Subject: Micro coreless servo for our ready-to-fly packs

Hello,

We supply control packs to a large maker of foam model aircraft and small robot kits. For next season we need our own micro coreless RC servo of the 5 g class, 200,000 a year. Our customer reopens the price every autumn, so we need USD 2.60 delivered, with room to fall a few per cent a year.

It must give 1 kg·cm at stall and 0.10 s per 60° on 4.8 V, and accept anything from 4.8 to 6 V. Travel is 90° each way, with a positive limit just beyond. It normally holds 0.3 kg at a 10 mm horn, in short moves with pauses. A jammed control surface may go unnoticed for a minute. Play at the horn should stay under 3°. Use is dry, at 0 to 40 °C.

The servo drops into a frame opening of 22.3 x 12.2 mm, which has a relief for the lead at one end. Two 1.7 mm screws, 27.5 mm apart, hold it down. It may be 35 mm long overall, reach 15 mm below the mounting face and stand 12.5 mm above it. Without lead and plug it may weigh 6.5 g.

Our horns have a 20-tooth, 3.95 mm spline and a central 1.7 mm self-tapping screw. The receiver sends 1 to 2 ms pulses at 50 Hz through a three-way JR plug at 2.54 mm pitch. We need at least 100 mm of lead. The customer wants to see the gears through a blue-tinted body, with space for a type label on both long sides.

We know you as a small moulding and assembly shop. Your moulds have no side-moving cores and your benches have only hand presses, so please design for that.

Regards,
Purchasing, control packs

**Design reasoning**

**1. Turn the brief into loads**

1 kg·cm is 98 mN·m, or 9.8 N on a 10 mm horn. Steady work is 0.3 kg at 10 mm, about 30 mN·m. 60° in 0.10 s is 100 rpm at the output.

The 12.2 mm opening sets the scale. I make the body 11.8 mm wide, gear cover included, with 0.9 mm walls beside the gears. That leaves a 10.0 mm room, so no wheel can be much over 9.5 mm across.

**2. Stand the motor and potentiometer side by side**

The motor is a bought coreless unit, 7 mm across and 10 mm long, running at 22,000 rpm unloaded on 4.8 V. It stands upright, so plain spur gears can carry the drive.

Stacking it under the 3.4 mm potentiometer would save length. But 10 + 3.4 mm, a 1.0 mm floor, a 1.0 mm deck and the deck's 0.7 mm sink come to 16.1 mm below the mounting face, and the limit is 15. Side by side, the body is 22.0 mm long and reaches down 13.3 mm. The 3.35 mm between the two units takes the boss of a gear pin.

**3. Use four meshes on two shared axes**

| Mesh | Teeth | Module | Wheel face |
|---|---|---|---|
| Motor to gear 1 | 10:60 | 0.15 | 0.8 mm |
| Gear 1 to gear 2 | 10:37 | 0.25 | 0.8 mm |
| Gear 2 to gear 3 | 10:29 | 0.30 | 1.8 mm |
| Gear 3 to output | 8:25 | 0.35 | 4.5 mm |

- The ratio is 6 x 3.7 x 2.9 x 3.125 = 201. The output's 100 rpm then needs 20,100 rpm from the motor.
- Three equal meshes would save a gear. Each would need about 59 teeth inside 9.5 mm, a module near 0.156, and at the same face width the stress in the last mesh would more than double.
- Keeping the last mesh and using two of 8:1 leaves a motor pinion about 0.9 mm across its roots, on a 0.8 mm shaft.
- Gears 1 and 3 turn on one steel pin. Gear 2 idles on the potentiometer shaft, under the output gear, so the train needs no third spindle.
- A 1 mm pin held only in the deck would lean about 0.2 mm at the last mesh (22 N at 6.5 mm). I therefore hold its upper end in the cover as well.

**4. Choose acetal gears, and limit the motor to suit them**

A brass output gear would be stronger. At 0.26 cm³ it would weigh 2.2 g against 0.4 g, and take the servo to about 7.6 g. It would also need cutting, which works against the price aim. All gears are moulded in acetal.

The last mesh carries 98 / 4.47 = 22 N. I estimate 54 MPa at the root if one tooth carries it alone, against about 67 MPa for acetal. On 6 V an unrestrained motor would raise the stall torque to about 140 mN·m and break teeth. The controller therefore gives a standing motor 4.8 V at most. With about 0.5 Ω allowed for the bridge and wires on top of the winding's 10 Ω, that is 0.457 A.

Motor torque is then 0.8 x 0.457 / 0.48 = 0.76 mN·m, or about 0.745 after drag. Through the train, 0.745 x 201 x 0.74 = 111 mN·m, with the 74% efficiency an estimate. With the winding at 40 °C, about 10.8 Ω, it is 111 x 10.5 / 11.3 = 103 mN·m. A limit of 4.5 V would leave 97 there and miss the 98.

These figures hold at the start of a stall. About 2 W in 0.2 g of copper (0.077 J/K) can warm the winding by 25 K a second. At 55 °C, about 11.4 Ω, the torque is down to 111 x 10.5 / 11.9 = 98 mN·m, and from 40 °C that takes about 0.6 s.

At 0 °C the winding falls to about 9.2 Ω, which makes that 111 x 10.5 / 9.7 = 120 mN·m, and 54 x 120 / 98 = 66 MPa on a tooth. Gear 2's pinion is loaded as hard, with 9.4 N on 1.8 mm at module 0.30. Faces of 3.65 and 1.45 mm would make the turret 1.2 mm lower, but put 66 x 4.5 / 3.65 = 81 MPa on the teeth. Even the wide teeth must be stalled at 0 °C, and at 40 °C, where acetal is weaker. With 66 MPa against 67 their strength isn't shown, so both faces should grow before release. Raising the tabs would give up to 1.7 mm for that.

After 3 s of stall the controller cuts the motor back to 2 V, until the horn moves towards its command. With the winding at 40 °C that is 0.177 A, or 0.295 mN·m, and 0.278 after drag. Through the train, 0.278 x 201 x 0.74 = 41 mN·m. If the stall has heated the winding to 80 °C, about 12.4 Ω, 36 mN·m are left, so the horn can still move its steady load once a jam clears. 1.5 V would leave only 26 there. On 6 V the servo then takes about 1.1 W instead of 6 x 0.457 = 2.7 W.

**5. Carry, measure and stop the output on one axis**

- The 4.0 mm journal runs in the cover with 0.06 mm of play. A collar lengthens the bearing to 1.6 mm, lead-in included. A ball bearing would wear less, but costs a bought part.
- The potentiometer's 1.3 mm shaft carries the gear from below and reads its angle directly, so gear play does not enter the reading. Its end seats on a web in the gear and takes the push when a horn is fitted.
- A 30° lug on the gear meets a rib in the cover at 95° each way.

**6. Cut the case where straight moulds can reach**

A two-piece case would still need a loose deck, because gears load from above and the motor from below. I put the deck in a middle case and add two covers.

The tabs belong to the top cover, so the upper output bearing and the mounting are one piece. Two 1 x 16 mm screws on one diagonal clamp all three parts, and pegs locate the other two corners. Clear blue ABS shows the gears.

**7. Lay the board flat under the potentiometer**

The 12.4 x 9.6 x 0.8 mm board takes the potentiometer's legs directly, so the only wires inside, apart from the lead, are the two to the motor. The lead leaves through a notch 1.0 mm high. It squeezes the 1.2 mm wires against the bottom cover, which keeps a pull off the solder.

**Making the pieces**

- *Case parts:* ABS, injection moulded. At 200,000 a year the moulds pay. Everything opens along the shaft axis, and the outer walls have 0.55° of draft.
- *Gears:* acetal, injection moulded. Each wheel is gated in a well 0.3 mm deep, so the stub cannot rub. The idle gears' bores have only 0.03 mm of play, so their core pins are ground to size after the first shots.
- *Labels:* die-cut PET film, 0.1 mm thick.
- *Board:* FR4, populated and programmed on the panel.
- *Bought:* motor, 5 kΩ potentiometer, hardened 1 x 14 mm pin, screws, and lead with JR plug.

**Assembly and service**

1. Press the pin into the deck.
2. Press the pinion on the loose motor, with an anvil behind the shaft.
3. Press the motor, then the potentiometer, in from below.
4. Fit the board; solder legs, motor wires and lead.
5. Lay the lead in its notch and fit the bottom cover. Its posts back the potentiometer for step 7.
6. Drop on gears 1, 2 and 3, and grease them.
7. Centre the potentiometer and press on the output gear, lug towards the lead.
8. Fit the top cover and drive both screws from below.
9. Test travel and current, then apply the labels.

Two screws open the servo to replace gears; the output gear has to be pulled off its press fit. To change the potentiometer, the labels must be peeled off and its legs unsoldered as well.

**Check against the brief**

| Target | Verdict |
|---|---|
| 1 kg·cm at stall | Not shown. I estimate 111 mN·m cold at the start of a stall, but 103 with the winding at 40 °C, only 5% over on a guessed efficiency. From there its own heat takes it under 98 after about 0.6 s. To be tested; if it falls short, the motor needs fewer, thicker turns, and the gears still wider teeth than section 4 asks for |
| 0.10 s per 60° | 20,100 rpm needed, 22,000 unloaded. A step from rest takes longer; to be tested. Fewer turns in the motor would quicken it too |
| 4.8 to 6 V | Stall limited by the controller; to be tested |
| 0.3 kg at 10 mm | Torque met: 30 mN·m, under a third of stall. Wear and heating to be tested |
| ±90° with a limit | Met, stops at ±95° |
| Play under 3° | Estimated 1.6 to 2.4°; to be tested |
| One-minute jam | Met by estimate. Without the cut-back I expect the motor's seat to soften in just under two minutes on 6 V, after about 300 J; with it, a minute brings 3 x 2.7 + 57 x 1.1 = 71 J. To be tested, and a longer jam too: 1.1 W may still make the case too hot for fingers or foam, and the controller would then have to switch the motor off after the first minute |
| Dry, 0 to 40 °C | Dry use met without seals. Stall torque at the start of a stall is an estimated 120 mN·m at 0 °C, but 103 at 40 °C is too near 98 to count as met; the rest to be tested |
| Opening 22.3 x 12.2 | Met, 22.0 x about 12.0 with labels |
| Screws 27.5 apart | Met, 1.9 mm holes |
| 35 long, 15 below, 12.5 above | Met: 31.0, 13.3 and 12.3 mm |
| 6.5 g without lead and plug | Met by estimate. The pieces add up to about 5.8 g, which leaves 0.7 g for the board's chips, solder and grease; the specification carries 6.2 g with the plug |
| Spline, horn screw, plug | Met: 20 teeth on 3.95 mm, a 1.3 mm hole for the 1.7 mm screw, three ways at 2.54 mm |
| Pulses | Program still to be tested on the chip |
| 100 mm of lead | Met, about 120 |
| Visible gears, two labels | Met: clear blue case, and a 17.8 x 9.6 mm label on each long side that ends 0.7 mm below the lowest wheel |
| USD 2.60, falling yearly | Not costed. Plastic gears, plain bearings and two screws serve it. Bought parts, moulds, labour and freight must be priced before release, and the yearly cut with them |
| No side cores, hand presses | Met: the moulds open along the shaft axis, and all five press fits are straight strokes along it |

Still open:

- The teeth have no reserve for blows and there is no slip clutch, so a crash can strip them. I must ask the buyer whether that is allowed; if not, the train needs a slip clutch.
- The brass potentiometer shaft may see about 280 MPa at 98 mN·m with a horn pulling the worst way, and 280 x 120 / 98 = 343 MPa in a stall at 0 °C, which could bend it. That is an estimate to be tested, but brass has too little in hand, so the potentiometer should get a hardened steel shaft.
- The gear bores are finer than ordinary moulding gives, and must be gauged.

design.py (build123d, millimetres) builds the pieces and their assembly, and ends with product, the parts list, where each made piece names the folder of its shop programs. Its other words: bodies: what moves as one, the first standing still; joins: how the copies of a body hold; joints: a tree, each at 0 in the pose drawn; couples: gears, screws, belts and cables; cables: drawn only; order: each copy with the way it comes from, and how far; show: about six seconds of the product at work; yearly: how many are made in a year; spec: the ratings, loads, sizes and flows of such a product; drives: what moves each axis; tools: tool points with their payload. Part 1 of 2:

FILE: design.py
"""Micro coreless RC servo, 5 g class: 1 kg cm, 0.10 s per 60 degrees, 4.8 to 6 V."""
import math
from collections import namedtuple

from build123d import *


# Case, outside
LENGTH, WIDTH = 22.0, 11.8
BASE_H, MIDDLE_H, COVER_H, TURRET_H = 4.0, 9.3, 5.1, 4.2
CORNER_R, EDGE_R = 1.2, 0.5
WALL, GEAR_WALL, FLOOR = 1.0, 0.9, 1.0
DRAFT = 0.55
TURRET_R, LOBE_R = 5.85, 2.9
BOSS_D, BOSS_H, BOSS_EDGE_R = 1.9, 1.1, 0.25
BOSS_DIMPLE_D, BOSS_DIMPLE_H = 1.1, 0.1
BASE_DIMPLE_D, BASE_DIMPLE_H = 1.8, 0.2  # round the gate, in the middle of the underside
TAB_SPAN, TAB_T, TAB_ROOT_W, TAB_TIP_W, TAB_CORNER_R = 31.0, 1.1, 10.0, 8.6, 0.9
MOUNT_PITCH, MOUNT_D = 27.5, 1.9  # for the 1.7 mm mounting screws of a micro servo
LABEL_L, LABEL_H, LABEL_T, LABEL_R, LABEL_Z = 17.8, 9.6, 0.1, 1.2, 7.3  # each is stuck across the bottom seam

BOTTOM_SEAM = BASE_H
TOP_SEAM = BOTTOM_SEAM + MIDDLE_H
ROOF = TOP_SEAM + COVER_H
TURRET_TOP = ROOF + TURRET_H
CEILING = TURRET_TOP - FLOOR
DECK_SINK = 0.7  # the deck is a tray, in which the first wheel lies
DECK_TOP = TOP_SEAM - DECK_SINK
DECK_UNDER = DECK_TOP - FLOOR

# Corner posts: screws on one diagonal, pegs on the other
POST_INSET, POST_R = 1.5, 1.45
POST_X, POST_Y = LENGTH / 2 - POST_INSET, WIDTH / 2 - POST_INSET
SCREW_AT = [(POST_X, -POST_Y), (-POST_X, POST_Y)]
PEG_AT = [(POST_X, POST_Y), (-POST_X, -POST_Y)]
SCREW_D, SCREW_L, SCREW_HEAD_D, SCREW_HEAD_H = 1.0, 16.0, 1.9, 0.83
SCREW_CLEAR_D, SCREW_PILOT_D = 1.1, 0.8
RECESS_R, RECESS_H = 1.2, 0.9
PEG_D, PEG_H, PEG_HOLE_D, PEG_CORE_H = 1.0, 0.9, 1.1, 7.0
KEY_PEG_D = 1.3  # one of the bottom cover's pegs is thicker, so that it fits one way only
LEAD_IN, LEAD_IN_W, EDGE_BREAK = 0.3, 0.2, 0.1  # lead-ins: their length, and their width on small bores and pegs
FIT = 0.05  # on the diameter of spigots
GAP = 0.1  # a side, where parts only guide each other
PIN_PRESS, PIN_SLIP = 0.01, 0.02  # on the diameter
CRUSH, SEAT_RIB_R, KEY_RIB_R = 0.1, 0.4, 0.15  # crush ribs stand this far into what they grip
# Bores that carry gears are formed on ground core pins, sized after the first shots, and held to 0.01
RUN, GEAR_RUN, JOURNAL_RUN = 0.03, 0.03, 0.06  # on the diameter: in bought units, of the idle gears, of the output
INSIDE_R, ROOM_CORNER_R = 0.2, 0.3
LIP_H, LIP_SIDE_L, LIP_SIDE_X, LIP_END_L = 1.6, 3.0, -5.9, 5.0
TRAY_L, TRAY_W, TRAY_R = LENGTH - 4 * WALL - 2 * GAP, WIDTH - 4 * WALL - 2 * GAP, 1.5

# Gear train, 201 : 1, greased
# Backlash is 0.03 to 0.04. Contact ratios are 1.39, 1.27, 1.28 and 1.23, and stay over 1.07 where play and load open the centres by 0.04 to 0.06
Teeth = namedtuple("Teeth", "module count shift tip_d root_d")
PRESSURE_ANGLE = 20
MOTOR_PINION, WHEEL_1 = Teeth(0.15, 10, 0.33, 1.92, 1.26), Teeth(0.15, 60, -0.67, 9.16, 8.5)
PINION_1, WHEEL_2 = Teeth(0.25, 10, 0.45, 3.22, 2.15), Teeth(0.25, 37, -0.53, 9.5, 8.48)
PINION_2, WHEEL_3 = Teeth(0.3, 10, 0.14, 3.66, 2.46), Teeth(0.3, 29, -0.12, 9.2, 8.02)
PINION_3, OUTPUT_WHEEL = Teeth(0.35, 8, 0.22, 3.68, 2.24), Teeth(0.35, 25, 0.04, 9.42, 7.98)
OUTPUT_X, PIN_CENTRES, MOTOR_CENTRES = 4.8, 5.9, 5.25
PIN_X = OUTPUT_X - PIN_CENTRES
MOTOR_X = PIN_X - MOTOR_CENTRES

# Each wheel lies a gap above the one that drives it, wider than the two can float (0.15) and tilt (0.13) towards each other
# Each pinion's teeth are bevelled back from its hub, which alone carries the gear above it
END_PLAY, WHEEL_GAP, OUTPUT_GAP, TOOTH_BEVEL = 0.05, 0.3, 0.2, 0.15
WHEEL_1_T, WHEEL_2_T, WHEEL_3_T, OUTPUT_WHEEL_T = 0.8, 0.8, 1.8, 4.5
GATE_WELL_X, GATE_WELL_D, GATE_WELL_H = 2.6, 1.2, 0.3  # under each wheel; the gate's stub stays inside it
PIN_D, PIN_L, PIN_SOCKET_H = 1.0, 14.0, 1.25  # hardened dowel, shut in between two blind sockets; the upper one runs up into the boss
PIN_BOSS_D, PIN_BOSS_H = 3.0, 0.15
GEAR_1_Z = DECK_TOP + PIN_BOSS_H + END_PLAY
GEAR_2_Z = GEAR_1_Z + WHEEL_1_T + WHEEL_GAP
GEAR_3_Z = GEAR_2_Z + WHEEL_2_T + WHEEL_GAP
OUTPUT_Z = GEAR_3_Z + WHEEL_3_T + OUTPUT_GAP
PIN_TOP = CEILING + PIN_SOCKET_H
PIN_Z = PIN_TOP - END_PLAY - PIN_L
MOTOR_PINION_BORE_H, MOTOR_PINION_CAP = 1.0, 0.9  # its blind bore stops on the end of the motor's shaft
MOTOR_PINION_Z = DECK_TOP

# Output shaft: 20-tooth micro servo spline, cored for a 1.7 mm self-tapping horn screw
SHAFT_D, SHAFT_OUT, SHAFT_CHAMFER = 4.0, 3.0, 0.3
SPLINE_TEETH, SPLINE_D, SPLINE_ROOT_D, SPLINE_L = 20, 3.95, 3.65, 2.6
HORN_SCREW_HOLE_D, SEAT_WEB = 1.3, 0.8  # the web under the hole seats on the end of the potentiometer's shaft
TRAVEL, OVERTRAVEL = 90, 5  # each way from neutral
COLLAR_H = 0.6  # lengthens the output bearing inside the turret
LUG_ANGLE, GROOVE_D, GROOVE_H, STOP_GAP = 30, 6.5, 2.2, 0.15  # collar and stop run in a groove of the last wheel

# Motor: bought 7 x 10 coreless unit
MOTOR_D, MOTOR_L, MOTOR_SHELL_T = 7.0, 10.0, 0.3
MOTOR_NOSE_D, MOTOR_NOSE_H = 3.2, 0.8
MOTOR_SHAFT_D, KNURL_H, KNURL_RIDGES = 0.8, 0.03, 8
MOTOR_SHAFT_OUT = MOTOR_PINION_Z + MOTOR_PINION_BORE_H - DECK_UNDER
MOTOR_CAP_H, MOTOR_CAP_FLOOR, MOTOR_CAP_BORE = 1.0, 0.6, 5.4
MAGNET_D, MAGNET_L, MAGNET_END = 5.2, 5.8, -6.6
SLEEVE_D, BUSH_D, BUSH_L = 2.2, 1.6, 1.0
AIR_GAP, ROTOR_HUB_Z, ROTOR_HUB_T, COMMUTATOR_D, COMMUTATOR_L = 0.15, -7.4, 0.7, 1.5, 1.6
TAG_X, TAG_Y, TAG_L, TAG_W, TAG_T = 1.6, 1.2, 1.4, 0.8, 0.15
UNIT_PLAY = 0.05  # end play inside motor and potentiometer
SEAT_H = 2.8  # depth over which motor and potentiometer are gripped

# Potentiometer: bought 5 kilohm servo type
# Its shaft enters the output gear at full diameter; the flat begins inside the hub
POT_W, POT_H, POT_WALL = 8.6, 3.4, 0.7
POT_BUSH_D, POT_BUSH_H, POT_CLIP_D, POT_CLIP_T = 4.6, 1.0, 3.2, 0.2
POT_SHAFT_D, POT_COLLAR_D, POT_FLAT, POT_FLAT_L, POT_ROUND_L = 1.3, 2.2, 1.05, 1.7, 1.6
POT_GRIP = POT_ROUND_L + POT_FLAT_L
POT_ROOM_D, POT_ROTOR_D, POT_ROTOR_T = 6.6, 6.0, 0.6
TRACK_R, TRACK_W, TRACK_T, TRACK_ANGLE, WIPER_D = 2.5, 1.2, 0.1, 220, 0.6
POT_LEG_X, POT_LEG_PITCH, POT_LEG_D, POT_LEG_OUT = 1.0, 2.4, 0.5, 0.8
POT_FOOT_D, POT_FOOT_PITCH = 0.9, 7.4
POT_RIB_X = (1.4, 4.3)
END_PAD_T, END_PAD_W = 0.55, 4.0

# Lead, board and plug
WIRE_D, LEAD_L, COIL_R = 1.2, 120, 10
LEAD_Z = BOTTOM_SEAM + WIRE_D / 2
LEAD_NOTCH_W, LEAD_NOTCH_H = 3 * WIRE_D + 2 * GAP, 1.0  # squeezes the insulation by a sixth
BOARD_T, BOARD_W, BOARD_X0, BOARD_X1, BOARD_R, BOARD_NOTCH_R = 0.8, 9.6, -2.6, 9.8, 0.5, 1.6
BOARD_Z = BOTTOM_SEAM + WIRE_D
BOARD_POST_D, BOARD_POST_TIP_D = 1.3, 0.9
POT_HOLE_D, MOTOR_HOLE_D, MOTOR_HOLE_X, MOTOR_WIRE_D = 0.8, 0.6, -0.8, 0.4
LEAD_PAD_X, LEAD_PAD_L, LEAD_PAD_W = 8.5, 1.6, 0.9
MOTOR_POST_D = 1.6
PLUG_L, PLUG_W, PLUG_T, PLUG_PITCH, PLUG_KEY = 14.0, 7.9, 2.6, 2.54, 0.5  # JR servo plug
CONTACT_W, CONTACT_L, CONTACT_BORE, PLUG_NOSE = 1.6, 11.0, 0.7, 0.8  # for 0.64 mm square pins
CONTACT_X = PLUG_L - PLUG_NOSE - CONTACT_L
PLUG_GRIP_L, PLUG_GRIP_STEP = 5.2, 0.1
LATCH_X, LATCH_L, LATCH_W, WINDOW_L, CATCH_L, CATCH_H = 5.8, 2.5, 1.2, 2.3, 1.2, 0.3

ON_FLOOR = (Align.CENTER, Align.CENTER, Align.MIN)
HANGING = (Align.CENTER, Align.CENTER, Align.MAX)
OVER = (180, 0, 0)
SLOPE = math.tan(math.radians(DRAFT))


def level(z):
    return Plane.XY.offset(z)


def polar(radius, angle):
    return radius * math.cos(angle), radius * math.sin(angle)


def drafted(outline, z, height, edge_r=0.0):
    """The outline, raised from z (lowered, if the height is negative), narrowing by the draft and rounded at its far end."""
    prisms = []
    for face in outline.faces():
        with BuildPart(mode=Mode.PRIVATE) as prism:
            extrude(level(z) * face, height, dir=(0, 0, 1))
            draft([f for f in prism.faces() if abs(f.normal_at().Z) < 0.5], level(z), math.copysign(DRAFT, height))
            if edge_r:
                fillet(prism.edges().group_by(Axis.Z)[-1 if height > 0 else 0], edge_r)
        prisms.append(prism.part)
    return prisms


def dome(x, radius, z0, z1, edge_r=0.0):
    """A drafted round tower on the centre line, with a rounded top edge."""
    with BuildPart(mode=Mode.PRIVATE) as tower:
        with Locations((x, 0, z0)):
            Cone(radius, radius - (z1 - z0) * SLOPE, z1 - z0, align=ON_FLOOR)
        if edge_r:
            fillet(tower.edges().group_by(Axis.Z)[-1], edge_r)
    return tower.part


def case_outline():
    with BuildSketch(mode=Mode.PRIVATE) as outline:
        RectangleRounded(LENGTH, WIDTH, CORNER_R)
    return outline.sketch


def rib_outline(places, thickness, inner, outer):
    """Pairs of ribs that face each other across the case."""
    with BuildSketch(mode=Mode.PRIVATE) as ribs:
        with Locations(*[(x, 0) for x in places]):
            Rectangle(thickness, outer)
            Rectangle(thickness, inner, mode=Mode.SUBTRACT)
    return ribs.sketch


def room_outline():
    """The room inside the walls, between the four corner posts."""
    with BuildSketch(mode=Mode.PRIVATE) as room:
        Rectangle(LENGTH - 2 * WALL, WIDTH - 2 * WALL)
        with Locations(*SCREW_AT, *PEG_AT):
            Circle(POST_R, mode=Mode.SUBTRACT)
        fillet(room.vertices(), ROOM_CORNER_R)
    return room.sketch


def crush_rib(radius, height):
    """A bead along a seat, which starts from a taper and yields to the part pressed past it."""
    with BuildPart(mode=Mode.PRIVATE) as bead:
        Cone(radius - CRUSH * 1.2, radius, height / 4, align=ON_FLOOR)
        with Locations(level(height / 4)):
            Cylinder(radius, height * 3 / 4, align=ON_FLOOR)
    return bead.part


def mouth(diameter):
    """The lead-in of a small bore that runs up from z = 0."""
    with BuildPart(mode=Mode.PRIVATE) as funnel:
        Cone(diameter / 2 + LEAD_IN_W, diameter / 2, LEAD_IN, align=ON_FLOOR)
    return funnel.part


def peg(diameter):
    with BuildPart(mode=Mode.PRIVATE) as pin:
        Cylinder(diameter / 2, PEG_H - LEAD_IN, align=ON_FLOOR)
        with Locations(level(PEG_H)):
            Cone(diameter / 2, diameter / 2 - LEAD_IN_W, LEAD_IN, align=HANGING)
    return pin.part


def gate_well():
    with BuildPart(mode=Mode.PRIVATE) as well:
        with Locations((GATE_WELL_X, 0)):
            Cone(GATE_WELL_D / 2, GATE_WELL_D / 2 - LEAD_IN_W, GATE_WELL_H, align=ON_FLOOR)
    return well.part


def sector(inner, outer, start, end):
    angles = [math.radians(a) for a in (start, (start + end) / 2, end)]
    with BuildSketch(mode=Mode.PRIVATE) as ring_part:
        with BuildLine():
            outside = ThreePointArc(*[polar(outer, a) for a in angles])
            inside = ThreePointArc(*[polar(inner, a) for a in angles])
            Line(inside @ 0, outside @ 0)
            Line(inside @ 1, outside @ 1)
        make_face()
    return ring_part.sketch


def gear_outline(teeth, tooth_at=None, gap_at=None):
    """Involute teeth whose round roots run smoothly into both flanks, with the middle of a tooth or of a gap at the given angle."""
    module, count, shift, tip_d, root_d = teeth
    alpha, half_pitch = math.radians(PRESSURE_ANGLE), math.pi / count
    base_r = module * count / 2 * math.cos(alpha)
    half_tooth = (math.pi / 2 + 2 * shift * math.tan(alpha)) / count + math.tan(alpha) - alpha  # on the base circle

    def flank(roll):
        return base_r * math.hypot(1, roll), half_tooth - roll + math.atan(roll)

    def root_r(roll):
        """How deep a round root lies that meets the flank at this angle of roll."""
        turn = half_pitch - half_tooth + roll
        return base_r * (1 / math.cos(turn) - math.tan(turn) + roll)

    start = next(k / 1000 for k in range(1000) if root_r(k / 1000) >= root_d / 2)
    end = math.sqrt((tip_d / 2 / base_r) ** 2 - 1)
    points = [flank(start + (end - start) * share) for share in (0, 0.3, 0.5, 0.7, 0.85, 1)]
    with BuildLine(mode=Mode.PRIVATE) as tooth:
        rising = Spline(*[polar(r, -angle) for r, angle in points])
        falling = Spline(*[polar(r, angle) for r, angle in reversed(points)])
        ThreePointArc(rising @ 1, (tip_d / 2, 0), falling @ 0)
        ThreePointArc(falling @ 1, polar(root_d / 2, half_pitch), polar(points[0][0], 2 * half_pitch - points[0][1]))
    first = tooth_at if gap_at is None else gap_at + 180 / count
    return Face(Wire([edge.rotate(Axis.Z, first + 360 * k / count) for k in range(count) for edge in tooth.edges()]))


def bevelled_pinion(teeth, tooth_at, height):
    """The bevel leads the wheel into mesh, and leaves the hub standing as a thrust face."""
    hub_r, tip_r = teeth.root_d / 2 - FIT, teeth.tip_d / 2 + FIT
    with BuildPart(mode=Mode.PRIVATE) as pinion:
        extrude(gear_outline(teeth, tooth_at=tooth_at), height)
        with BuildSketch(Plane.XZ):
            Polygon((hub_r, height), (tip_r, height - TOOTH_BEVEL), (tip_r, height), align=None)
        revolve(axis=Axis.Z, mode=Mode.SUBTRACT)
    return pinion.part


def flatted_outline(diameter):
    """The D-shaped end of the potentiometer shaft, or the bore that takes it."""
    with BuildSketch(mode=Mode.PRIVATE) as flatted:
        Circle(diameter / 2)
        with Locations((POT_FLAT - POT_SHAFT_D / 2, 0)):
            Rectangle(diameter, diameter, align=(Align.MIN, Align.CENTER), mode=Mode.SUBTRACT)
    return flatted.sketch


def rims(part, z, diameter):
    """The round edges of one diameter at one height."""
    return [e for e in part.edges().filter_by(GeomType.CIRCLE) if abs(e.arc_center.Z - z) < 1e-4 and abs(2 * e.radius - diameter) < 1e-4]


def make_top_cover():
    """Gear cover with turret, lobe, pin boss and both mounting tabs; z = 0 at the top seam."""
    top, ceiling, sunk = TURRET_TOP - TOP_SEAM, CEILING - TOP_SEAM, COVER_H - FLOOR
    with BuildPart() as cover:
        add(drafted(case_outline(), 0, COVER_H, EDGE_R))
        add(dome(OUTPUT_X, TURRET_R, sunk, top, EDGE_R))
        add(dome(PIN_X, LOBE_R, sunk, top, EDGE_R))
        add(dome(PIN_X, BOSS_D / 2, top, top + BOSS_H, BOSS_EDGE_R))
        fillet(rims(cover, top, BOSS_D), BOSS_EDGE_R)
        with Locations((PIN_X, 0, top + BOSS_H)):
            Cone(BOSS_DIMPLE_D / 2 - BOSS_DIMPLE_H, BOSS_DIMPLE_D / 2, BOSS_DIMPLE_H, align=HANGING, mode=Mode.SUBTRACT)

        # Mounting tabs
        with BuildSketch() as tabs:
            root = LENGTH / 2 - EDGE_R
            half = [(root, -TAB_ROOT_W / 2), (TAB_SPAN / 2, -TAB_TIP_W / 2), (TAB_SPAN / 2, TAB_TIP_W / 2), (root, TAB_ROOT_W / 2)]
            Polygon(*half, *[(-x, -y) for x, y in half], align=None)
            fillet([v for v in tabs.vertices() if abs(v.X) > LENGTH / 2], TAB_CORNER_R)
        extrude(amount=TAB_T)
        with GridLocations(MOUNT_PITCH, 0, 2, 1):
            Cylinder(MOUNT_D / 2, TAB_T, align=ON_FLOOR, mode=Mode.SUBTRACT)

        # Rooms for the wheels, the output gear and its pinion; the side walls are hollowed where the wheels pass
        add(drafted(room_outline(), 0, sunk, INSIDE_R), mode=Mode.SUBTRACT)
        add(dome(PIN_X, WIDTH / 2 - GEAR_WALL, 0, sunk, INSIDE_R), mode=Mode.SUBTRACT)
        add(dome(OUTPUT_X, WIDTH / 2 - GEAR_WALL, 0, ceiling, INSIDE_R), mode=Mode.SUBTRACT)
        add(dome(PIN_X, LOBE_R - GEAR_WALL, sunk - INSIDE_R, ceiling), mode=Mode.SUBTRACT)

        # The output bearing's collar, and under it a curved rib whose two ends stop the output gear's lug
        bore, collar = SHAFT_D + JOURNAL_RUN, ceiling - COLLAR_H
        with Locations((OUTPUT_X, 0, collar)):
            Cylinder(GROOVE_D / 2 - STOP_GAP, COLLAR_H, align=ON_FLOOR)
        start, stop = TRAVEL + OVERTRAVEL + LUG_ANGLE / 2, OUTPUT_Z + OUTPUT_WHEEL_T - GROOVE_H + OUTPUT_GAP - TOP_SEAM
        rib = sector(SHAFT_D / 2 + STOP_GAP, GROOVE_D / 2 - STOP_GAP, start, 360 - start)
        extrude(Pos(OUTPUT_X, 0, stop) * rib, collar - stop, dir=(0, 0, 1))

        # Output bearing, pin socket, screw pilots and peg sockets
        with Locations((OUTPUT_X, 0, collar)):
            Cylinder(bore / 2, top - collar, align=ON_FLOOR, mode=Mode.SUBTRACT)
            Cone(SHAFT_D / 2 + STOP_GAP, bore / 2, LEAD_IN, align=ON_FLOOR, mode=Mode.SUBTRACT)
        with Locations((PIN_X, 0, ceiling)):
            Cylinder((PIN_D + PIN_SLIP) / 2, PIN_SOCKET_H, align=ON_FLOOR, mode=Mode.SUBTRACT)
            add(mouth(PIN_D + PIN_SLIP), mode=Mode.SUBTRACT)
        with Locations(*SCREW_AT):
            Cylinder(SCREW_PILOT_D / 2, COVER_H, align=ON_FLOOR, mode=Mode.SUBTRACT)
            add(mouth(SCREW_PILOT_D), mode=Mode.SUBTRACT)
        with Locations(*PEG_AT):
            Cone(PEG_HOLE_D / 2, PEG_HOLE_D / 2 - SLOPE * sunk, sunk, align=ON_FLOOR, mode=Mode.SUBTRACT)
            add(mouth(PEG_HOLE_D - FIT), mode=Mode.SUBTRACT)
        chamfer(rims(cover, COVER_H, SCREW_PILOT_D), EDGE_BREAK)
    return cover.part


def make_middle_case():
    """Frame with the gear deck and the seats of motor, potentiometer and board; z = 0 at the bottom seam."""
    deck, under = DECK_TOP - BOTTOM_SEAM, DECK_UNDER - BOTTOM_SEAM
    seat = under - SEAT_H
    in_wall = WIDTH - WALL  # ribs end in the middle of the side walls
    with BuildPart() as case:
        add(drafted(case_outline(), 0, MIDDLE_H))
        add(drafted(room_outline(), 0, under, INSIDE_R), mode=Mode.SUBTRACT)

        # The side walls lead the board in
        with BuildSketch(Plane.YZ):
            Trapezoid(WIDTH - 2 * WALL + 2 * LEAD_IN, 2 * LEAD_IN, 45, align=(Align.CENTER, Align.MIN))
        extrude(amount=POST_X - POST_R - 2 * ROOM_CORNER_R, both=True, mode=Mode.SUBTRACT)

        # The tray of the deck, widened where the first wheel turns
        with BuildSketch(level(deck)):
            RectangleRounded(TRAY_L, TRAY_W, TRAY_R)
            with Locations((PIN_X, 0)):
                Circle(WHEEL_1.tip_d / 2 + WHEEL_GAP)
        extrude(amount=DECK_SINK, mode=Mode.SUBTRACT)

        # Motor seat, tied to the side walls and the end wall, and the boss under the gear pin
        seat_r = MOTOR_D / 2 + WALL
        with BuildSketch(level(seat)):
            with Locations((MOTOR_X, 0)):
                Circle(seat_r)
            with Locations((MOTOR_X + seat_r / 2, 0)):
                Rectangle(LENGTH / 2, in_wall, align=(Align.MAX, Align.CENTER))
            Rectangle(LENGTH - WALL, WIDTH, mode=Mode.INTERSECT)
        extrude(amount=SEAT_H)
        socket_l = DECK_TOP + PIN_BOSS_H - PIN_Z
        boss_l = socket_l + WALL
        with Locations((PIN_X, 0, deck + PIN_BOSS_H)):
            Cone(PIN_BOSS_D / 2 - SLOPE * boss_l, PIN_BOSS_D / 2, boss_l, align=HANGING)

        # Ribs that grip the potentiometer's flats and run on as ledges for the board
        ledge = BOARD_Z + BOARD_T - BOTTOM_SEAM
        extrude(level(seat) * rib_outline(POT_RIB_X, WALL, POT_W, in_wall), SEAT_H)
        with Locations(*[(x, 0, seat) for x in POT_RIB_X]), GridLocations(0, POT_W + 2 * (SEAT_RIB_R - CRUSH), 1, 2):
            add(crush_rib(SEAT_RIB_R, SEAT_H))
        add(drafted(rib_outline(POT_RIB_X, WALL, POT_W + 2 * GAP, in_wall), seat, ledge - seat))

        # A pad on the end wall stiffens the lead's notch and bears on the board's end
        with BuildSketch(mode=Mode.PRIVATE) as pad:
            with Locations((LENGTH / 2 - WALL, 0)):
                Rectangle(2 * END_PAD_T, END_PAD_W)
        add(drafted(pad.sketch, under, ledge - under))

        # Lips guide the top cover at this end, as the output shaft does at the other, before the gear pin meets its socket; pegs locate it
        with BuildSketch(level(MIDDLE_H)):
            with Locations((LIP_SIDE_X, 0)), GridLocations(0, TRAY_W + WALL, 1, 2):
                Rectangle(LIP_SIDE_L, WALL)
            with Locations((-(TRAY_L + WALL) / 2, 0)):
                Rectangle(WALL, LIP_END_L)
        extrude(amount=LIP_H)
        chamfer(case.edges().group_by(Axis.Z)[-1], LEAD_IN)
        with Locations(level(MIDDLE_H)), Locations(*PEG_AT):
            add(peg(PEG_D))

        # Bores; three crush ribs grip the motor
        with Locations((MOTOR_X, 0, seat)):
            Cylinder(MOTOR_D / 2, SEAT_H, align=ON_FLOOR, mode=Mode.SUBTRACT)
            add(mouth(MOTOR_D), mode=Mode.SUBTRACT)
            with Locations(level(LEAD_IN)), PolarLocations(MOTOR_D / 2 + SEAT_RIB_R - CRUSH, 3):
                add(crush_rib(SEAT_RIB_R, SEAT_H - LEAD_IN))
        for x, pilot in ((MOTOR_X, MOTOR_NOSE_D + FIT), (OUTPUT_X, POT_BUSH_D + FIT)):
            with Locations((x, 0, under)):
                Cylinder(pilot / 2, FLOOR, align=ON_FLOOR, mode=Mode.SUBTRACT)
                add(mouth(pilot), mode=Mode.SUBTRACT)
        with Locations((PIN_X, 0, deck + PIN_BOSS_H)):
            Cylinder((PIN_D - PIN_PRESS) / 2, socket_l, align=HANGING, mode=Mode.SUBTRACT)
            add(mouth(PIN_D - PIN_PRESS), rotation=OVER, mode=Mode.SUBTRACT)
        waist, end = SCREW_CLEAR_D / 2, SCREW_CLEAR_D / 2 + SLOPE * MIDDLE_H / 2
        with Locations(level(MIDDLE_H / 2)), Locations(*SCREW_AT):
            Cone(end, waist, MIDDLE_H / 2, align=HANGING, mode=Mode.SUBTRACT)
            Cone(waist, end, MIDDLE_H / 2, align=ON_FLOOR, mode=Mode.SUBTRACT)
        chamfer(rims(case, 0, 2 * end), EDGE_BREAK)
        for place, hole in zip(PEG_AT, (KEY_PEG_D + PEG_HOLE_D - PEG_D, PEG_HOLE_D)):
            with Locations(place):
                Cone(hole / 2, hole / 2 - SLOPE * PEG_CORE_H, PEG_CORE_H, align=ON_FLOOR, mode=Mode.SUBTRACT)
                add(mouth(hole - FIT), mode=Mode.SUBTRACT)

        # The notch squeezes the lead against the bottom cover's rim, which takes a pull off the solder
        with Locations(((LENGTH - WALL) / 2, 0, 0)):
            Box(2 * WALL, LEAD_NOTCH_W, LEAD_NOTCH_H, align=ON_FLOOR, mode=Mode.SUBTRACT)
    return case.part


def make_bottom_cover():
    """Tray with two open corner recesses for the screw heads; z = 0 underneath."""
    with BuildPart() as tray:
        add(drafted(case_outline(), BASE_H, -BASE_H, EDGE_R))
        add(drafted(room_outline(), BASE_H, FLOOR - BASE_H, INSIDE_R), mode=Mode.SUBTRACT)

        # The floor rises over the gate's dimple, and steps up over each recess
        Cone(BASE_DIMPLE_D / 2, BASE_DIMPLE_D / 2 - BASE_DIMPLE_H, BASE_DIMPLE_H, align=ON_FLOOR, mode=Mode.SUBTRACT)
        with Locations(level(FLOOR)):
            Cone(BASE_DIMPLE_D / 2 + 2 * BASE_DIMPLE_H, BASE_DIMPLE_D / 2, BASE_DIMPLE_H, align=ON_FLOOR)
        with BuildSketch(level(FLOOR)):
            with Locations(*SCREW_AT):
                Circle(RECESS_R + WALL)
            Rectangle(LENGTH - WALL * 1.5, WIDTH - WALL * 1.5, mode=Mode.INTERSECT)
            with Locations((MOTOR_X, 0)):
                Circle(MOTOR_D / 2 + GAP, mode=Mode.SUBTRACT)
        extrude(amount=RECESS_H)
        with BuildSketch():
            for x, y in SCREW_AT:
                with Locations((x + math.copysign(RECESS_R, x), y + math.copysign(RECESS_R, y))):
                    RectangleRounded(4 * RECESS_R, 4 * RECESS_R, RECESS_R)
        extrude(amount=RECESS_H, mode=Mode.SUBTRACT)
        with Locations(*SCREW_AT):
            Cylinder(SCREW_CLEAR_D / 2, BASE_H, align=ON_FLOOR, mode=Mode.SUBTRACT)

        # Posts hold the board up under the potentiometer's feet; their tips yield to a thick board
        with Locations((POT_LEG_X, 0, FLOOR)), GridLocations(0, POT_FOOT_PITCH, 1, 2):
            Cone(BOARD_POST_D / 2 + SLOPE * (BOARD_Z - FLOOR), BOARD_POST_D / 2, BOARD_Z - FLOOR, align=ON_FLOOR)
        chamfer(rims(tray, BOARD_Z, BOARD_POST_D), (BOARD_POST_D - BOARD_POST_TIP_D) / 2)

        # A post and two ribs keep the motor from dropping or tilting
        extrude(level(FLOOR) * rib_outline([MOTOR_X], WALL, MOTOR_D + 2 * GAP, WIDTH - WALL), DECK_UNDER - MOTOR_L + MOTOR_CAP_H - FLOOR)
        with Locations((MOTOR_X, 0, FLOOR)):
            Cylinder(MOTOR_POST_D / 2, DECK_UNDER - MOTOR_L - GAP - FLOOR, align=ON_FLOOR)

        # Pegs that locate the middle case
        for (x, y), diameter in zip(PEG_AT, (KEY_PEG_D, PEG_D)):
            with Locations((x, y, BASE_H)):
                add(peg(diameter))
        chamfer(rims(tray, RECESS_H, SCREW_CLEAR_D), EDGE_BREAK)
    return tray.part


def compound_gear(wheel, wheel_t, driven_from, pinion, height, drives_to, bore):
    """A wheel, with z = 0 under it, and its pinion on top; the two angles point to the gears that it meshes with."""
    with BuildPart() as gear:
        extrude(gear_outline(wheel, gap_at=driven_from), wheel_t)
        with Locations(level(wheel_t)):
            add(bevelled_pinion(pinion, drives_to, height - wheel_t))
        Cylinder(bore / 2, height, align=ON_FLOOR, mode=Mode.SUBTRACT)
        add([mouth(bore), gate_well()], mode=Mode.SUBTRACT)
    return gear.part


def make_first_gear():
    return compound_gear(WHEEL_1, WHEEL_1_T, 180, PINION_1, GEAR_3_Z - END_PLAY - GEAR_1_Z, 0, PIN_D + GEAR_RUN)


def make_second_gear():
    return compound_gear(WHEEL_2, WHEEL_2_T, 180, PINION_2, OUTPUT_Z - END_PLAY - GEAR_2_Z, 180, POT_SHAFT_D + GEAR_RUN)


def make_third_gear():
    return compound_gear(WHEEL_3, WHEEL_3_T, 0, PINION_3, CEILING - END_PLAY - GEAR_3_Z, 0, PIN_D + GEAR_RUN)


def make_motor_pinion():
    """Closed at the top, where it is gated; it passes through the deck on the motor's shaft."""
    with BuildPart() as pinion:
        add(bevelled_pinion(MOTOR_PINION, 0, MOTOR_PINION_BORE_H + MOTOR_PINION_CAP))
        Cylinder((MOTOR_SHAFT_D - PIN_PRESS) / 2, MOTOR_PINION_BORE_H, align=ON_FLOOR, mode=Mode.SUBTRACT)
        chamfer(rims(pinion, 0, MOTOR_SHAFT_D - PIN_PRESS), EDGE_BREAK)
    return pinion.part


def make_output_gear():
    """Last wheel, journal and spline in one; z = 0 under the wheel."""
    top = TURRET_TOP + SHAFT_OUT - OUTPUT_Z
    with BuildPart() as gear:
        extrude(gear_outline(OUTPUT_WHEEL, gap_at=180), OUTPUT_WHEEL_T)

        # Groove for the cover's stop; what it leaves standing is the lug, which passes under the bearing's collar
        groove = sector(SHAFT_D / 2, GROOVE_D / 2, LUG_ANGLE / 2, 360 - LUG_ANGLE / 2)
        extrude(level(OUTPUT_WHEEL_T) * groove, GROOVE_H, dir=(0, 0, -1), mode=Mode.SUBTRACT)
        fillet([e for e in gear.edges() if abs(e.center().Z - OUTPUT_WHEEL_T + GROOVE_H) < 1e-4], INSIDE_R)
        with Locations(level(CEILING - COLLAR_H - STOP_GAP - OUTPUT_Z)):
            Cylinder(GROOVE_D / 2, GROOVE_H, align=ON_FLOOR, mode=Mode.SUBTRACT)
        Cylinder(SHAFT_D / 2, top - SPLINE_L, align=ON_FLOOR)

        # Spline, with a lead-in for the horn
        step, flank = math.pi / SPLINE_TEETH, (SPLINE_D + SPLINE_ROOT_D) / 4
        with BuildSketch(level(top - SPLINE_L)):
            with BuildLine():
                for k, d in enumerate((SPLINE_D, SPLINE_ROOT_D) * SPLINE_TEETH):
                    ThreePointArc(polar(flank, (k - 0.5) * step), polar(d / 2, k * step), polar(flank, (k + 0.5) * step))
            make_face()
        extrude(amount=SPLINE_L)
        with BuildSketch(Plane.XZ):
            Polygon((SHAFT_D / 2 - SHAFT_CHAMFER, top), (SHAFT_D / 2, top - SHAFT_CHAMFER), (SHAFT_D / 2, top), align=None)
        revolve(axis=Axis.Z, mode=Mode.SUBTRACT)

        # The blind bore grips the potentiometer's shaft on its round part and turns it by the flat, where two crush ribs take out the play
        bore, step = POT_SHAFT_D - PIN_PRESS, POT_ROUND_L + OUTPUT_GAP
        Cylinder(bore / 2, step, align=ON_FLOOR, mode=Mode.SUBTRACT)
        extrude(level(step) * flatted_outline(bore), POT_GRIP - step, mode=Mode.SUBTRACT)
        with Locations((POT_FLAT - POT_SHAFT_D / 2 + KEY_RIB_R - CRUSH, 0, step)), GridLocations(0, POT_SHAFT_D / 2, 1, 2):
            add(crush_rib(KEY_RIB_R, POT_GRIP - step))
        add([mouth(bore), gate_well()], mode=Mode.SUBTRACT)

        # The horn screw enters from above
        with Locations(level(top)):
            Cylinder(HORN_SCREW_HOLE_D / 2, top - POT_GRIP - SEAT_WEB, align=HANGING, mode=Mode.SUBTRACT)
            add(mouth(HORN_SCREW_HOLE_D), rotation=OVER, mode=Mode.SUBTRACT)
    return gear.part


def board_outline():
    with BuildSketch(mode=Mode.PRIVATE) as outline:
        with Locations(((BOARD_X0 + BOARD_X1) / 2, 0)):
            Rectangle(BOARD_X1 - BOARD_X0, BOARD_W)
        fillet(outline.vertices().group_by(Axis.X)[0], BOARD_R)
        with Locations((POST_X, POST_Y), (POST_X, -POST_Y)):
            Circle(BOARD_NOTCH_R, mode=Mode.SUBTRACT)
    return outline.sketch


def make_control_board():
    """Controller, regulator and H-bridge; the bridge and the lead's pads face the bottom cover."""
    with BuildPart() as board:
        extrude(board_outline(), BOARD_T)
        with Locations((POT_LEG_X, 0)), GridLocations(0, POT_LEG_PITCH, 1, 3):
            Cylinder(POT_HOLE_D / 2, BOARD_T, align=ON_FLOOR, mode=Mode.SUBTRACT)
        with Locations((MOTOR_HOLE_X, 0)), GridLocations(0, 2 * TAG_Y, 1, 2):
            Cylinder(MOTOR_HOLE_D / 2, BOARD_T, align=ON_FLOOR, mode=Mode.SUBTRACT)
    return board.part


def make_label():
    with BuildPart() as label:
        with BuildSketch():
            RectangleRounded(LABEL_L, LABEL_H, LABEL_R)
        extrude(amount=LABEL_T)
    return label.part


# Bought parts. The motor's shell and shaft have z = 0 at its front face, the potentiometer's body and shaft at its top face.
def make_motor_shell():
    length = MOTOR_L - MOTOR_CAP_H
    with BuildPart() as shell:
        Cylinder(MOTOR_D / 2, length, align=HANGING)
        fillet(shell.edges().group_by(Axis.Z)[-1], MOTOR_SHELL_T)
        with Locations(level(-MOTOR_SHELL_T)):
            Cylinder(MOTOR_D / 2 - MOTOR_SHELL_T, length, align=HANGING, mode=Mode.SUBTRACT)
        Cylinder(MOTOR_NOSE_D / 2, MOTOR_NOSE_H, align=ON_FLOOR)
        chamfer(shell.edges().group_by(Axis.Z)[-1], EDGE_BREAK)
        Cylinder(SLEEVE_D / 2, -MAGNET_END, align=HANGING)
        Cylinder(BUSH_D / 2, 2 * MOTOR_L, mode=Mode.SUBTRACT)
    return shell.part


def tube(outer, inner, length):
    with BuildPart() as ring:
        Cylinder(outer / 2, length, align=ON_FLOOR)
        Cylinder(inner / 2, length, align=ON_FLOOR, mode=Mode.SUBTRACT)
    return ring.part


def make_motor_magnet():
    return tube(MAGNET_D, SLEEVE_D, MAGNET_L)


def make_motor_bush():
    return tube(BUSH_D, MOTOR_SHAFT_D + RUN, BUSH_L)


def make_motor_winding():
    return tube(MOTOR_D - 2 * (MOTOR_SHELL_T + AIR_GAP), MAGNET_D + 2 * AIR_GAP, MAGNET_END + MAGNET_L - ROTOR_HUB_Z)


def make_motor_shaft():
    """Shaft with a straight knurl for the pinion, the commutator and the hub that carries the winding."""
    with BuildPart() as shaft:
        with Locations(level(MOTOR_SHAFT_OUT)):
            Cylinder(MOTOR_SHAFT_D / 2, MOTOR_SHAFT_OUT + MOTOR_L - MOTOR_CAP_FLOOR - UNIT_PLAY, align=HANGING)
        chamfer(shaft.edges().group_by(Axis.Z)[-1], EDGE_BREAK)
        with Locations(level(MOTOR_SHAFT_OUT - LEAD_IN)), PolarLocations(MOTOR_SHAFT_D / 2, KNURL_RIDGES):
            Cylinder(KNURL_H, MOTOR_PINION_BORE_H - LEAD_IN - EDGE_BREAK, align=HANGING)
        with Locations(level(ROTOR_HUB_Z)):
            Cylinder(MAGNET_D / 2 + AIR_GAP, ROTOR_HUB_T, align=ON_FLOOR)
            Cylinder(COMMUTATOR_D / 2, COMMUTATOR_L, align=HANGING)
    return shaft.part


def make_motor_brush():
    """A brush that lies against the commutator, with its post through the cap and its solder tag."""
    height = MOTOR_L + ROTOR_HUB_Z - COMMUTATOR_L / 4
    with BuildPart() as brush:
        Box(TAG_L, TAG_W, TAG_T, align=HANGING)
        Box(TAG_T, TAG_W, height, align=ON_FLOOR)
        with Locations((TAG_T / 2, 0, height)):
            Box(TAG_X + TAG_W / 2, 2 * TAG_Y - COMMUTATOR_D, TAG_T, align=(Align.MAX, Align.CENTER, Align.MAX))
    return brush.part


def make_motor_cap():
    with BuildPart() as cap:
        Cylinder(MOTOR_D / 2, MOTOR_CAP_H, align=ON_FLOOR)
        Cylinder(MOTOR_D / 2 - MOTOR_SHELL_T, 2 * MOTOR_CAP_H, align=ON_FLOOR)
        with Locations(level(MOTOR_CAP_FLOOR)):
            Cylinder(MOTOR_CAP_BORE / 2, 2 * MOTOR_CAP_H, align=ON_FLOOR, mode=Mode.SUBTRACT)
        with Locations((TAG_X, 0)), GridLocations(0, 2 * TAG_Y, 1, 2):
            Box(TAG_T, TAG_W, MOTOR_CAP_FLOOR, align=ON_FLOOR, mode=Mode.SUBTRACT)
    return cap.part


def make_potentiometer_body():
    """Its bush centres it in the deck; two feet stand on the board."""
    with BuildPart() as body:
        with BuildSketch():
            Circle(POT_W / 2)
            Rectangle(POT_W / 2, POT_W, align=(Align.MAX, Align.CENTER))
        extrude(amount=-POT_H)
        chamfer(body.edges().group_by(Axis.Z)[-1], LEAD_IN)
        Cylinder(POT_BUSH_D / 2, POT_BUSH_H, align=ON_FLOOR)
        chamfer(body.edges().group_by(Axis.Z)[-1], LEAD_IN_W)
        with Locations(level(POT_BUSH_H)):
            Cylinder(POT_CLIP_D / 2 + GAP, POT_CLIP_T, align=HANGING, mode=Mode.SUBTRACT)
        with Locations((POT_LEG_X - OUTPUT_X, 0, -POT_H)), GridLocations(0, POT_FOOT_PITCH, 1, 2):
            Cylinder(POT_FOOT_D / 2, DECK_UNDER - POT_H - BOARD_Z - BOARD_T, align=HANGING)
        with Locations(level(-POT_WALL)):
            Cylinder(POT_ROOM_D / 2, POT_H - 2 * POT_WALL, align=HANGING, mode=Mode.SUBTRACT)
        Cylinder((POT_COLLAR_D + RUN) / 2, 2 * POT_BUSH_H, mode=Mode.SUBTRACT)
        Cylinder((POT_SHAFT_D + RUN) / 2, POT_H, align=HANGING, mode=Mode.SUBTRACT)
    return body.part


def make_potentiometer_shaft():
    """Wiper disc, a collar under the second gear, that gear's journal, and the seat and flat for the output gear."""
    flat = OUTPUT_Z + POT_ROUND_L - DECK_UNDER
    with BuildPart() as shaft:
        with Locations(level(-POT_H)):
            Cylinder(POT_SHAFT_D / 2, POT_H + flat, align=ON_FLOOR)
        with Locations(level(-POT_WALL - UNIT_PLAY)):
            Cylinder(POT_ROTOR_D / 2, POT_ROTOR_T, align=HANGING)
            with Locations((TRACK_R, 0)):
                Cylinder(WIPER_D / 2, POT_H - 2 * POT_WALL - UNIT_PLAY - TRACK_T, align=HANGING)
            Cylinder(POT_COLLAR_D / 2, GEAR_2_Z - END_PLAY - DECK_UNDER + POT_WALL + UNIT_PLAY, align=ON_FLOOR)
        with Locations(level(POT_BUSH_H)):
            Cylinder(POT_CLIP_D / 2, POT_CLIP_T, align=HANGING)
        extrude(level(flat) * flatted_outline(POT_SHAFT_D), POT_FLAT_L)
        chamfer(shaft.edges().group_by(Axis.Z)[-1], EDGE_BREAK)
    return shaft.part


def make_potentiometer_track():
    with BuildPart() as track:
        extrude(sector(TRACK_R - TRACK_W / 2, TRACK_R + TRACK_W / 2, -TRACK_ANGLE / 2, TRACK_ANGLE / 2), TRACK_T, dir=(0, 0, 1))
    return track.part


def make_potentiometer_leg():
    with BuildPart() as leg:
        Cylinder(POT_LEG_D / 2, DECK_UNDER - POT_H - BOARD_Z + POT_LEG_OUT, align=HANGING)
        chamfer(leg.edges().group_by(Axis.Z)[0], LEAD_IN_W)
    return leg.part


def make_gear_pin():
    with BuildPart() as pin:
        Cylinder(PIN_D / 2, PIN_L, align=ON_FLOOR)
        chamfer(pin.edges().filter_by(GeomType.CIRCLE), EDGE_BREAK)
    return pin.part


def make_case_screw():
    point, crown = 0.8 * SCREW_D, 0.4 * SCREW_HEAD_H
    with BuildPart() as screw:
        with BuildSketch(Plane.XZ) as profile:
            Polygon((0, -SCREW_L), (SCREW_D / 10, -SCREW_L), (SCREW_D / 2, point - SCREW_L), (SCREW_D / 2, 0), (SCREW_HEAD_D / 2, 0),
                    (SCREW_HEAD_D / 2, SCREW_HEAD_H), (0, SCREW_HEAD_H), align=None)
            fillet(profile.vertices().group_by(Axis.Y)[-1].sort_by(Axis.X)[-1], crown)
        revolve(axis=Axis.Z)
        with Locations(level(SCREW_HEAD_H)), PolarLocations(0, 2, angular_range=180):
            Box(SCREW_D, SCREW_D / 4, SCREW_HEAD_H / 2, align=HANGING, mode=Mode.SUBTRACT)
    return screw.part


def make_plug_housing():
    """The wires enter at x = 0; two bevelled edges key it in the receiver, and three tongues latch its contacts."""
    with BuildPart() as housing:
        Box(PLUG_L, PLUG_W, PLUG_T, align=(Align.MIN, Align.CENTER, Align.CENTER))
        chamfer(housing.edges().filter_by(Axis.X).group_by(Axis.Z)[0], PLUG_KEY)
        Box(PLUG_GRIP_L, PLUG_W + 2 * PLUG_GRIP_STEP, PLUG_T, align=(Align.MIN, Align.CENTER, Align.CENTER))
        with GridLocations(0, PLUG_PITCH, 1, 3):
            Box(PLUG_L - PLUG_NOSE, CONTACT_W, CONTACT_W, align=(Align.MIN, Align.CENTER, Align.CENTER), mode=Mode.SUBTRACT)
            Box(2 * PLUG_L, CONTACT_BORE, CONTACT_BORE, mode=Mode.SUBTRACT)
        with BuildSketch():
            with Locations((LATCH_X, 0)), GridLocations(0, PLUG_PITCH, 1, 3):
                Rectangle(LATCH_L + WINDOW_L, CONTACT_W, align=(Align.MIN, Align.CENTER))
                Rectangle(LATCH_L, LATCH_W, align=(Align.MIN, Align.CENTER), mode=Mode.SUBTRACT)
        extrude(amount=PLUG_T, mode=Mode.SUBTRACT)
    return housing.part


def make_plug_contact():
    with BuildPart() as contact:
        Box(CONTACT_L, CONTACT_W, CONTACT_W, align=(Align.MIN, Align.CENTER, Align.CENTER))
        with Locations((CONTACT_L, 0)):
            Box(CONTACT_L, CONTACT_BORE, CONTACT_BORE, mode=Mode.SUBTRACT)
        with Locations((LATCH_X + LATCH_L - CONTACT_X, 0, CONTACT_W / 2)):  # the catch that the housing's tongue holds
            Box(CATCH_L, LATCH_W, CATCH_H, align=(Align.MIN, Align.CENTER, Align.MIN))
    return contact.part


COIL_X, COIL_Z = LENGTH / 2 + LEAD_L - 3 * math.pi * COIL_R, 3.4
PLUG_X, PLUG_Y = COIL_X - COIL_R / 2, -2 * COIL_R


def lead_wire(place, colour):
    """One of the three wires; place counts from the middle one towards +y at the notch."""
    y, ahead = place * WIRE_D, [1, 0, 0]
    way = [([LEAD_PAD_X - LEAD_PAD_L / 4, y, LEAD_Z], ahead), ([LENGTH / 2, y, BOTTOM_SEAM + LEAD_NOTCH_H / 2], ahead),
           ([LENGTH / 2 + 4, y, LEAD_Z - 0.6], [1, 0, -0.15]), ([LENGTH / 2 + 15, y, COIL_Z], ahead)]
    for eighth in range(13):
        across, along = polar(1, eighth * math.pi / 4)
        z = max(COIL_Z - (COIL_Z - PLUG_T / 2) * eighth / 8, PLUG_T / 2)
        way.append(([COIL_X + (COIL_R + y) * along, (COIL_R + y) * across - COIL_R, z], [across, -along, 0]))
    way += [([x, PLUG_Y - place * PLUG_PITCH, PLUG_T / 2], [-1, 0, 0]) for x in (PLUG_X, PLUG_X - CONTACT_X)]
    return {"d": WIRE_D, "finish": colour, "through": [["case", point, direction] for point, direction in way]}


def motor_wire(side, colour):
    y, z, bend = side * TAG_Y, DECK_UNDER - MOTOR_L - TAG_T - MOTOR_WIRE_D / 2, 4 * MOTOR_WIRE_D
    return {"d": MOTOR_WIRE_D, "finish": colour, "through": [
        ["case", [MOTOR_X + TAG_X, y, z], [1, 0, 0]], ["case", [MOTOR_HOLE_X - bend, y, z], [1, 0, 0]],
        ["case", [MOTOR_HOLE_X, y, z + bend], [0, 0, 1]], ["case", [MOTOR_HOLE_X, y, BOARD_Z], [0, 0, 1]]]}

if __name__ == "__main__":
    motor, pot = Pos(MOTOR_X, 0, DECK_UNDER), Pos(OUTPUT_X, 0, DECK_UNDER)
    plug = Pos(PLUG_X, PLUG_Y, PLUG_T / 2) * Rot(0, 0, 180)
    on_side = Pos(0, (LABEL_Z - BOTTOM_SEAM) * SLOPE - WIDTH / 2, LABEL_Z) * Rot(90 - DRAFT, 0, 0)
    label, screw, bush, brush = make_label(), make_case_screw(), make_motor_bush(), make_motor_brush()
    leg, contact = make_potentiometer_leg(), make_plug_contact()
    assembly = Compound(children=[
        Pos(0, 0, BOTTOM_SEAM) * make_middle_case(),  # Middle case-1
        Pos(0, 0, TOP_SEAM) * make_top_cover(),  # Top cover-1
        Pos(0, 0, 0) * make_bottom_cover(),  # Bottom cover-1
        *[Rot(0, 0, turn) * on_side * label for turn in (0, 180)],  # Label
        *[Pos(x, y, RECESS_H) * Rot(180, 0, 0) * screw for x, y in SCREW_AT],  # Case screw
        Pos(PIN_X, 0, PIN_Z) * make_gear_pin(),  # Gear pin-1
        Pos(MOTOR_X, 0, MOTOR_PINION_Z) * make_motor_pinion(),  # Motor pinion-1
        Pos(PIN_X, 0, GEAR_1_Z) * make_first_gear(),  # First gear-1
        Pos(OUTPUT_X, 0, GEAR_2_Z) * make_second_gear(),  # Second gear-1
        Pos(PIN_X, 0, GEAR_3_Z) * make_third_gear(),  # Third gear-1
        Pos(OUTPUT_X, 0, OUTPUT_Z) * make_output_gear(),  # Output gear-1
        motor * make_motor_shell(),  # Motor shell-1
        motor * Pos(0, 0, MAGNET_END) * make_motor_magnet(),  # Motor magnet-1
        *[motor * Pos(0, 0, z) * bush for z in (MAGNET_END, MOTOR_NOSE_H - BUSH_L)],  # Motor bush
        motor * Pos(0, 0, -MOTOR_L) * make_motor_cap(),  # Motor cap-1
        *[motor * Pos(TAG_X, side * TAG_Y, -MOTOR_L) * brush for side in (-1, 1)],  # Motor brush
        motor * make_motor_shaft(),  # Motor shaft-1
        motor * Pos(0, 0, ROTOR_HUB_Z) * make_motor_winding(),  # Motor winding-1
        pot * make_potentiometer_body(),  # Potentiometer body-1
        pot * Pos(0, 0, POT_WALL - POT_H) * make_potentiometer_track(),  # Potentiometer track-1
        pot * make_potentiometer_shaft(),  # Potentiometer shaft-1
        *[Pos(POT_LEG_X, k * POT_LEG_PITCH, DECK_UNDER - POT_H) * leg for k in (-1, 0, 1)],  # Potentiometer leg
        Pos(0, 0, BOARD_Z + BOARD_T) * Rot(180, 0, 0) * make_control_board(),  # Control board-1
        plug * make_plug_housing(),  # Plug housing-1
        *[plug * Pos(CONTACT_X, k * PLUG_PITCH, 0) * contact for k in (-1, 0, 1)],  # Plug contact
    ])

CASE_FINISH, GEAR_FINISH = "clear #00bef2 plastic", "white plastic"
MOTOR = "coreless DC motor 7 x 10, 4.8 V, 10 ohm, 22000 rpm, 0.8 mN m at stall, knurled 0.8 mm shaft"
POTENTIOMETER = "servo potentiometer 5 kilohm linear, 220 degrees, 1.3 mm flatted shaft"
PLUG = "JR servo plug, 3 ways at 2.54 mm, 3 A, crimped on its lead"
MOTOR_PARTS = ["Motor shell-1", "Motor magnet-1", "Motor bush-1", "Motor bush-2", "Motor cap-1", "Motor brush-1", "Motor brush-2", "Motor shaft-1", "Motor winding-1"]
POT_LEGS = [f"Potentiometer leg-{k}" for k in (1, 2, 3)]
PLUG_PARTS = ["Plug housing-1", *[f"Plug contact-{k}" for k in (1, 2, 3)]]
UP, DOWN = [0, 0, 1], [0, 0, -1]
STALL_NM, RATED_NM, SPEED, HORN_R = 0.098, 0.03, 600, 10
STALL_VOLTS, MOTOR_OHMS = 4.8, 10  # the controller gives a standing motor no more than this, whatever the supply


def spindle(name, x, z):
    return {"name": name, "type": "hinge", "on": "case", "moves": name, "at": [x, 0, z], "axis": UP}


def mesh(follows, drive, pinion, wheel, between):
    return {"follows": follows, "drive": drive, "ratio": -wheel.count / pinion.count, "between": between}


product = {
    "name": "Micro coreless RC servo",
    "yearly": 200000,
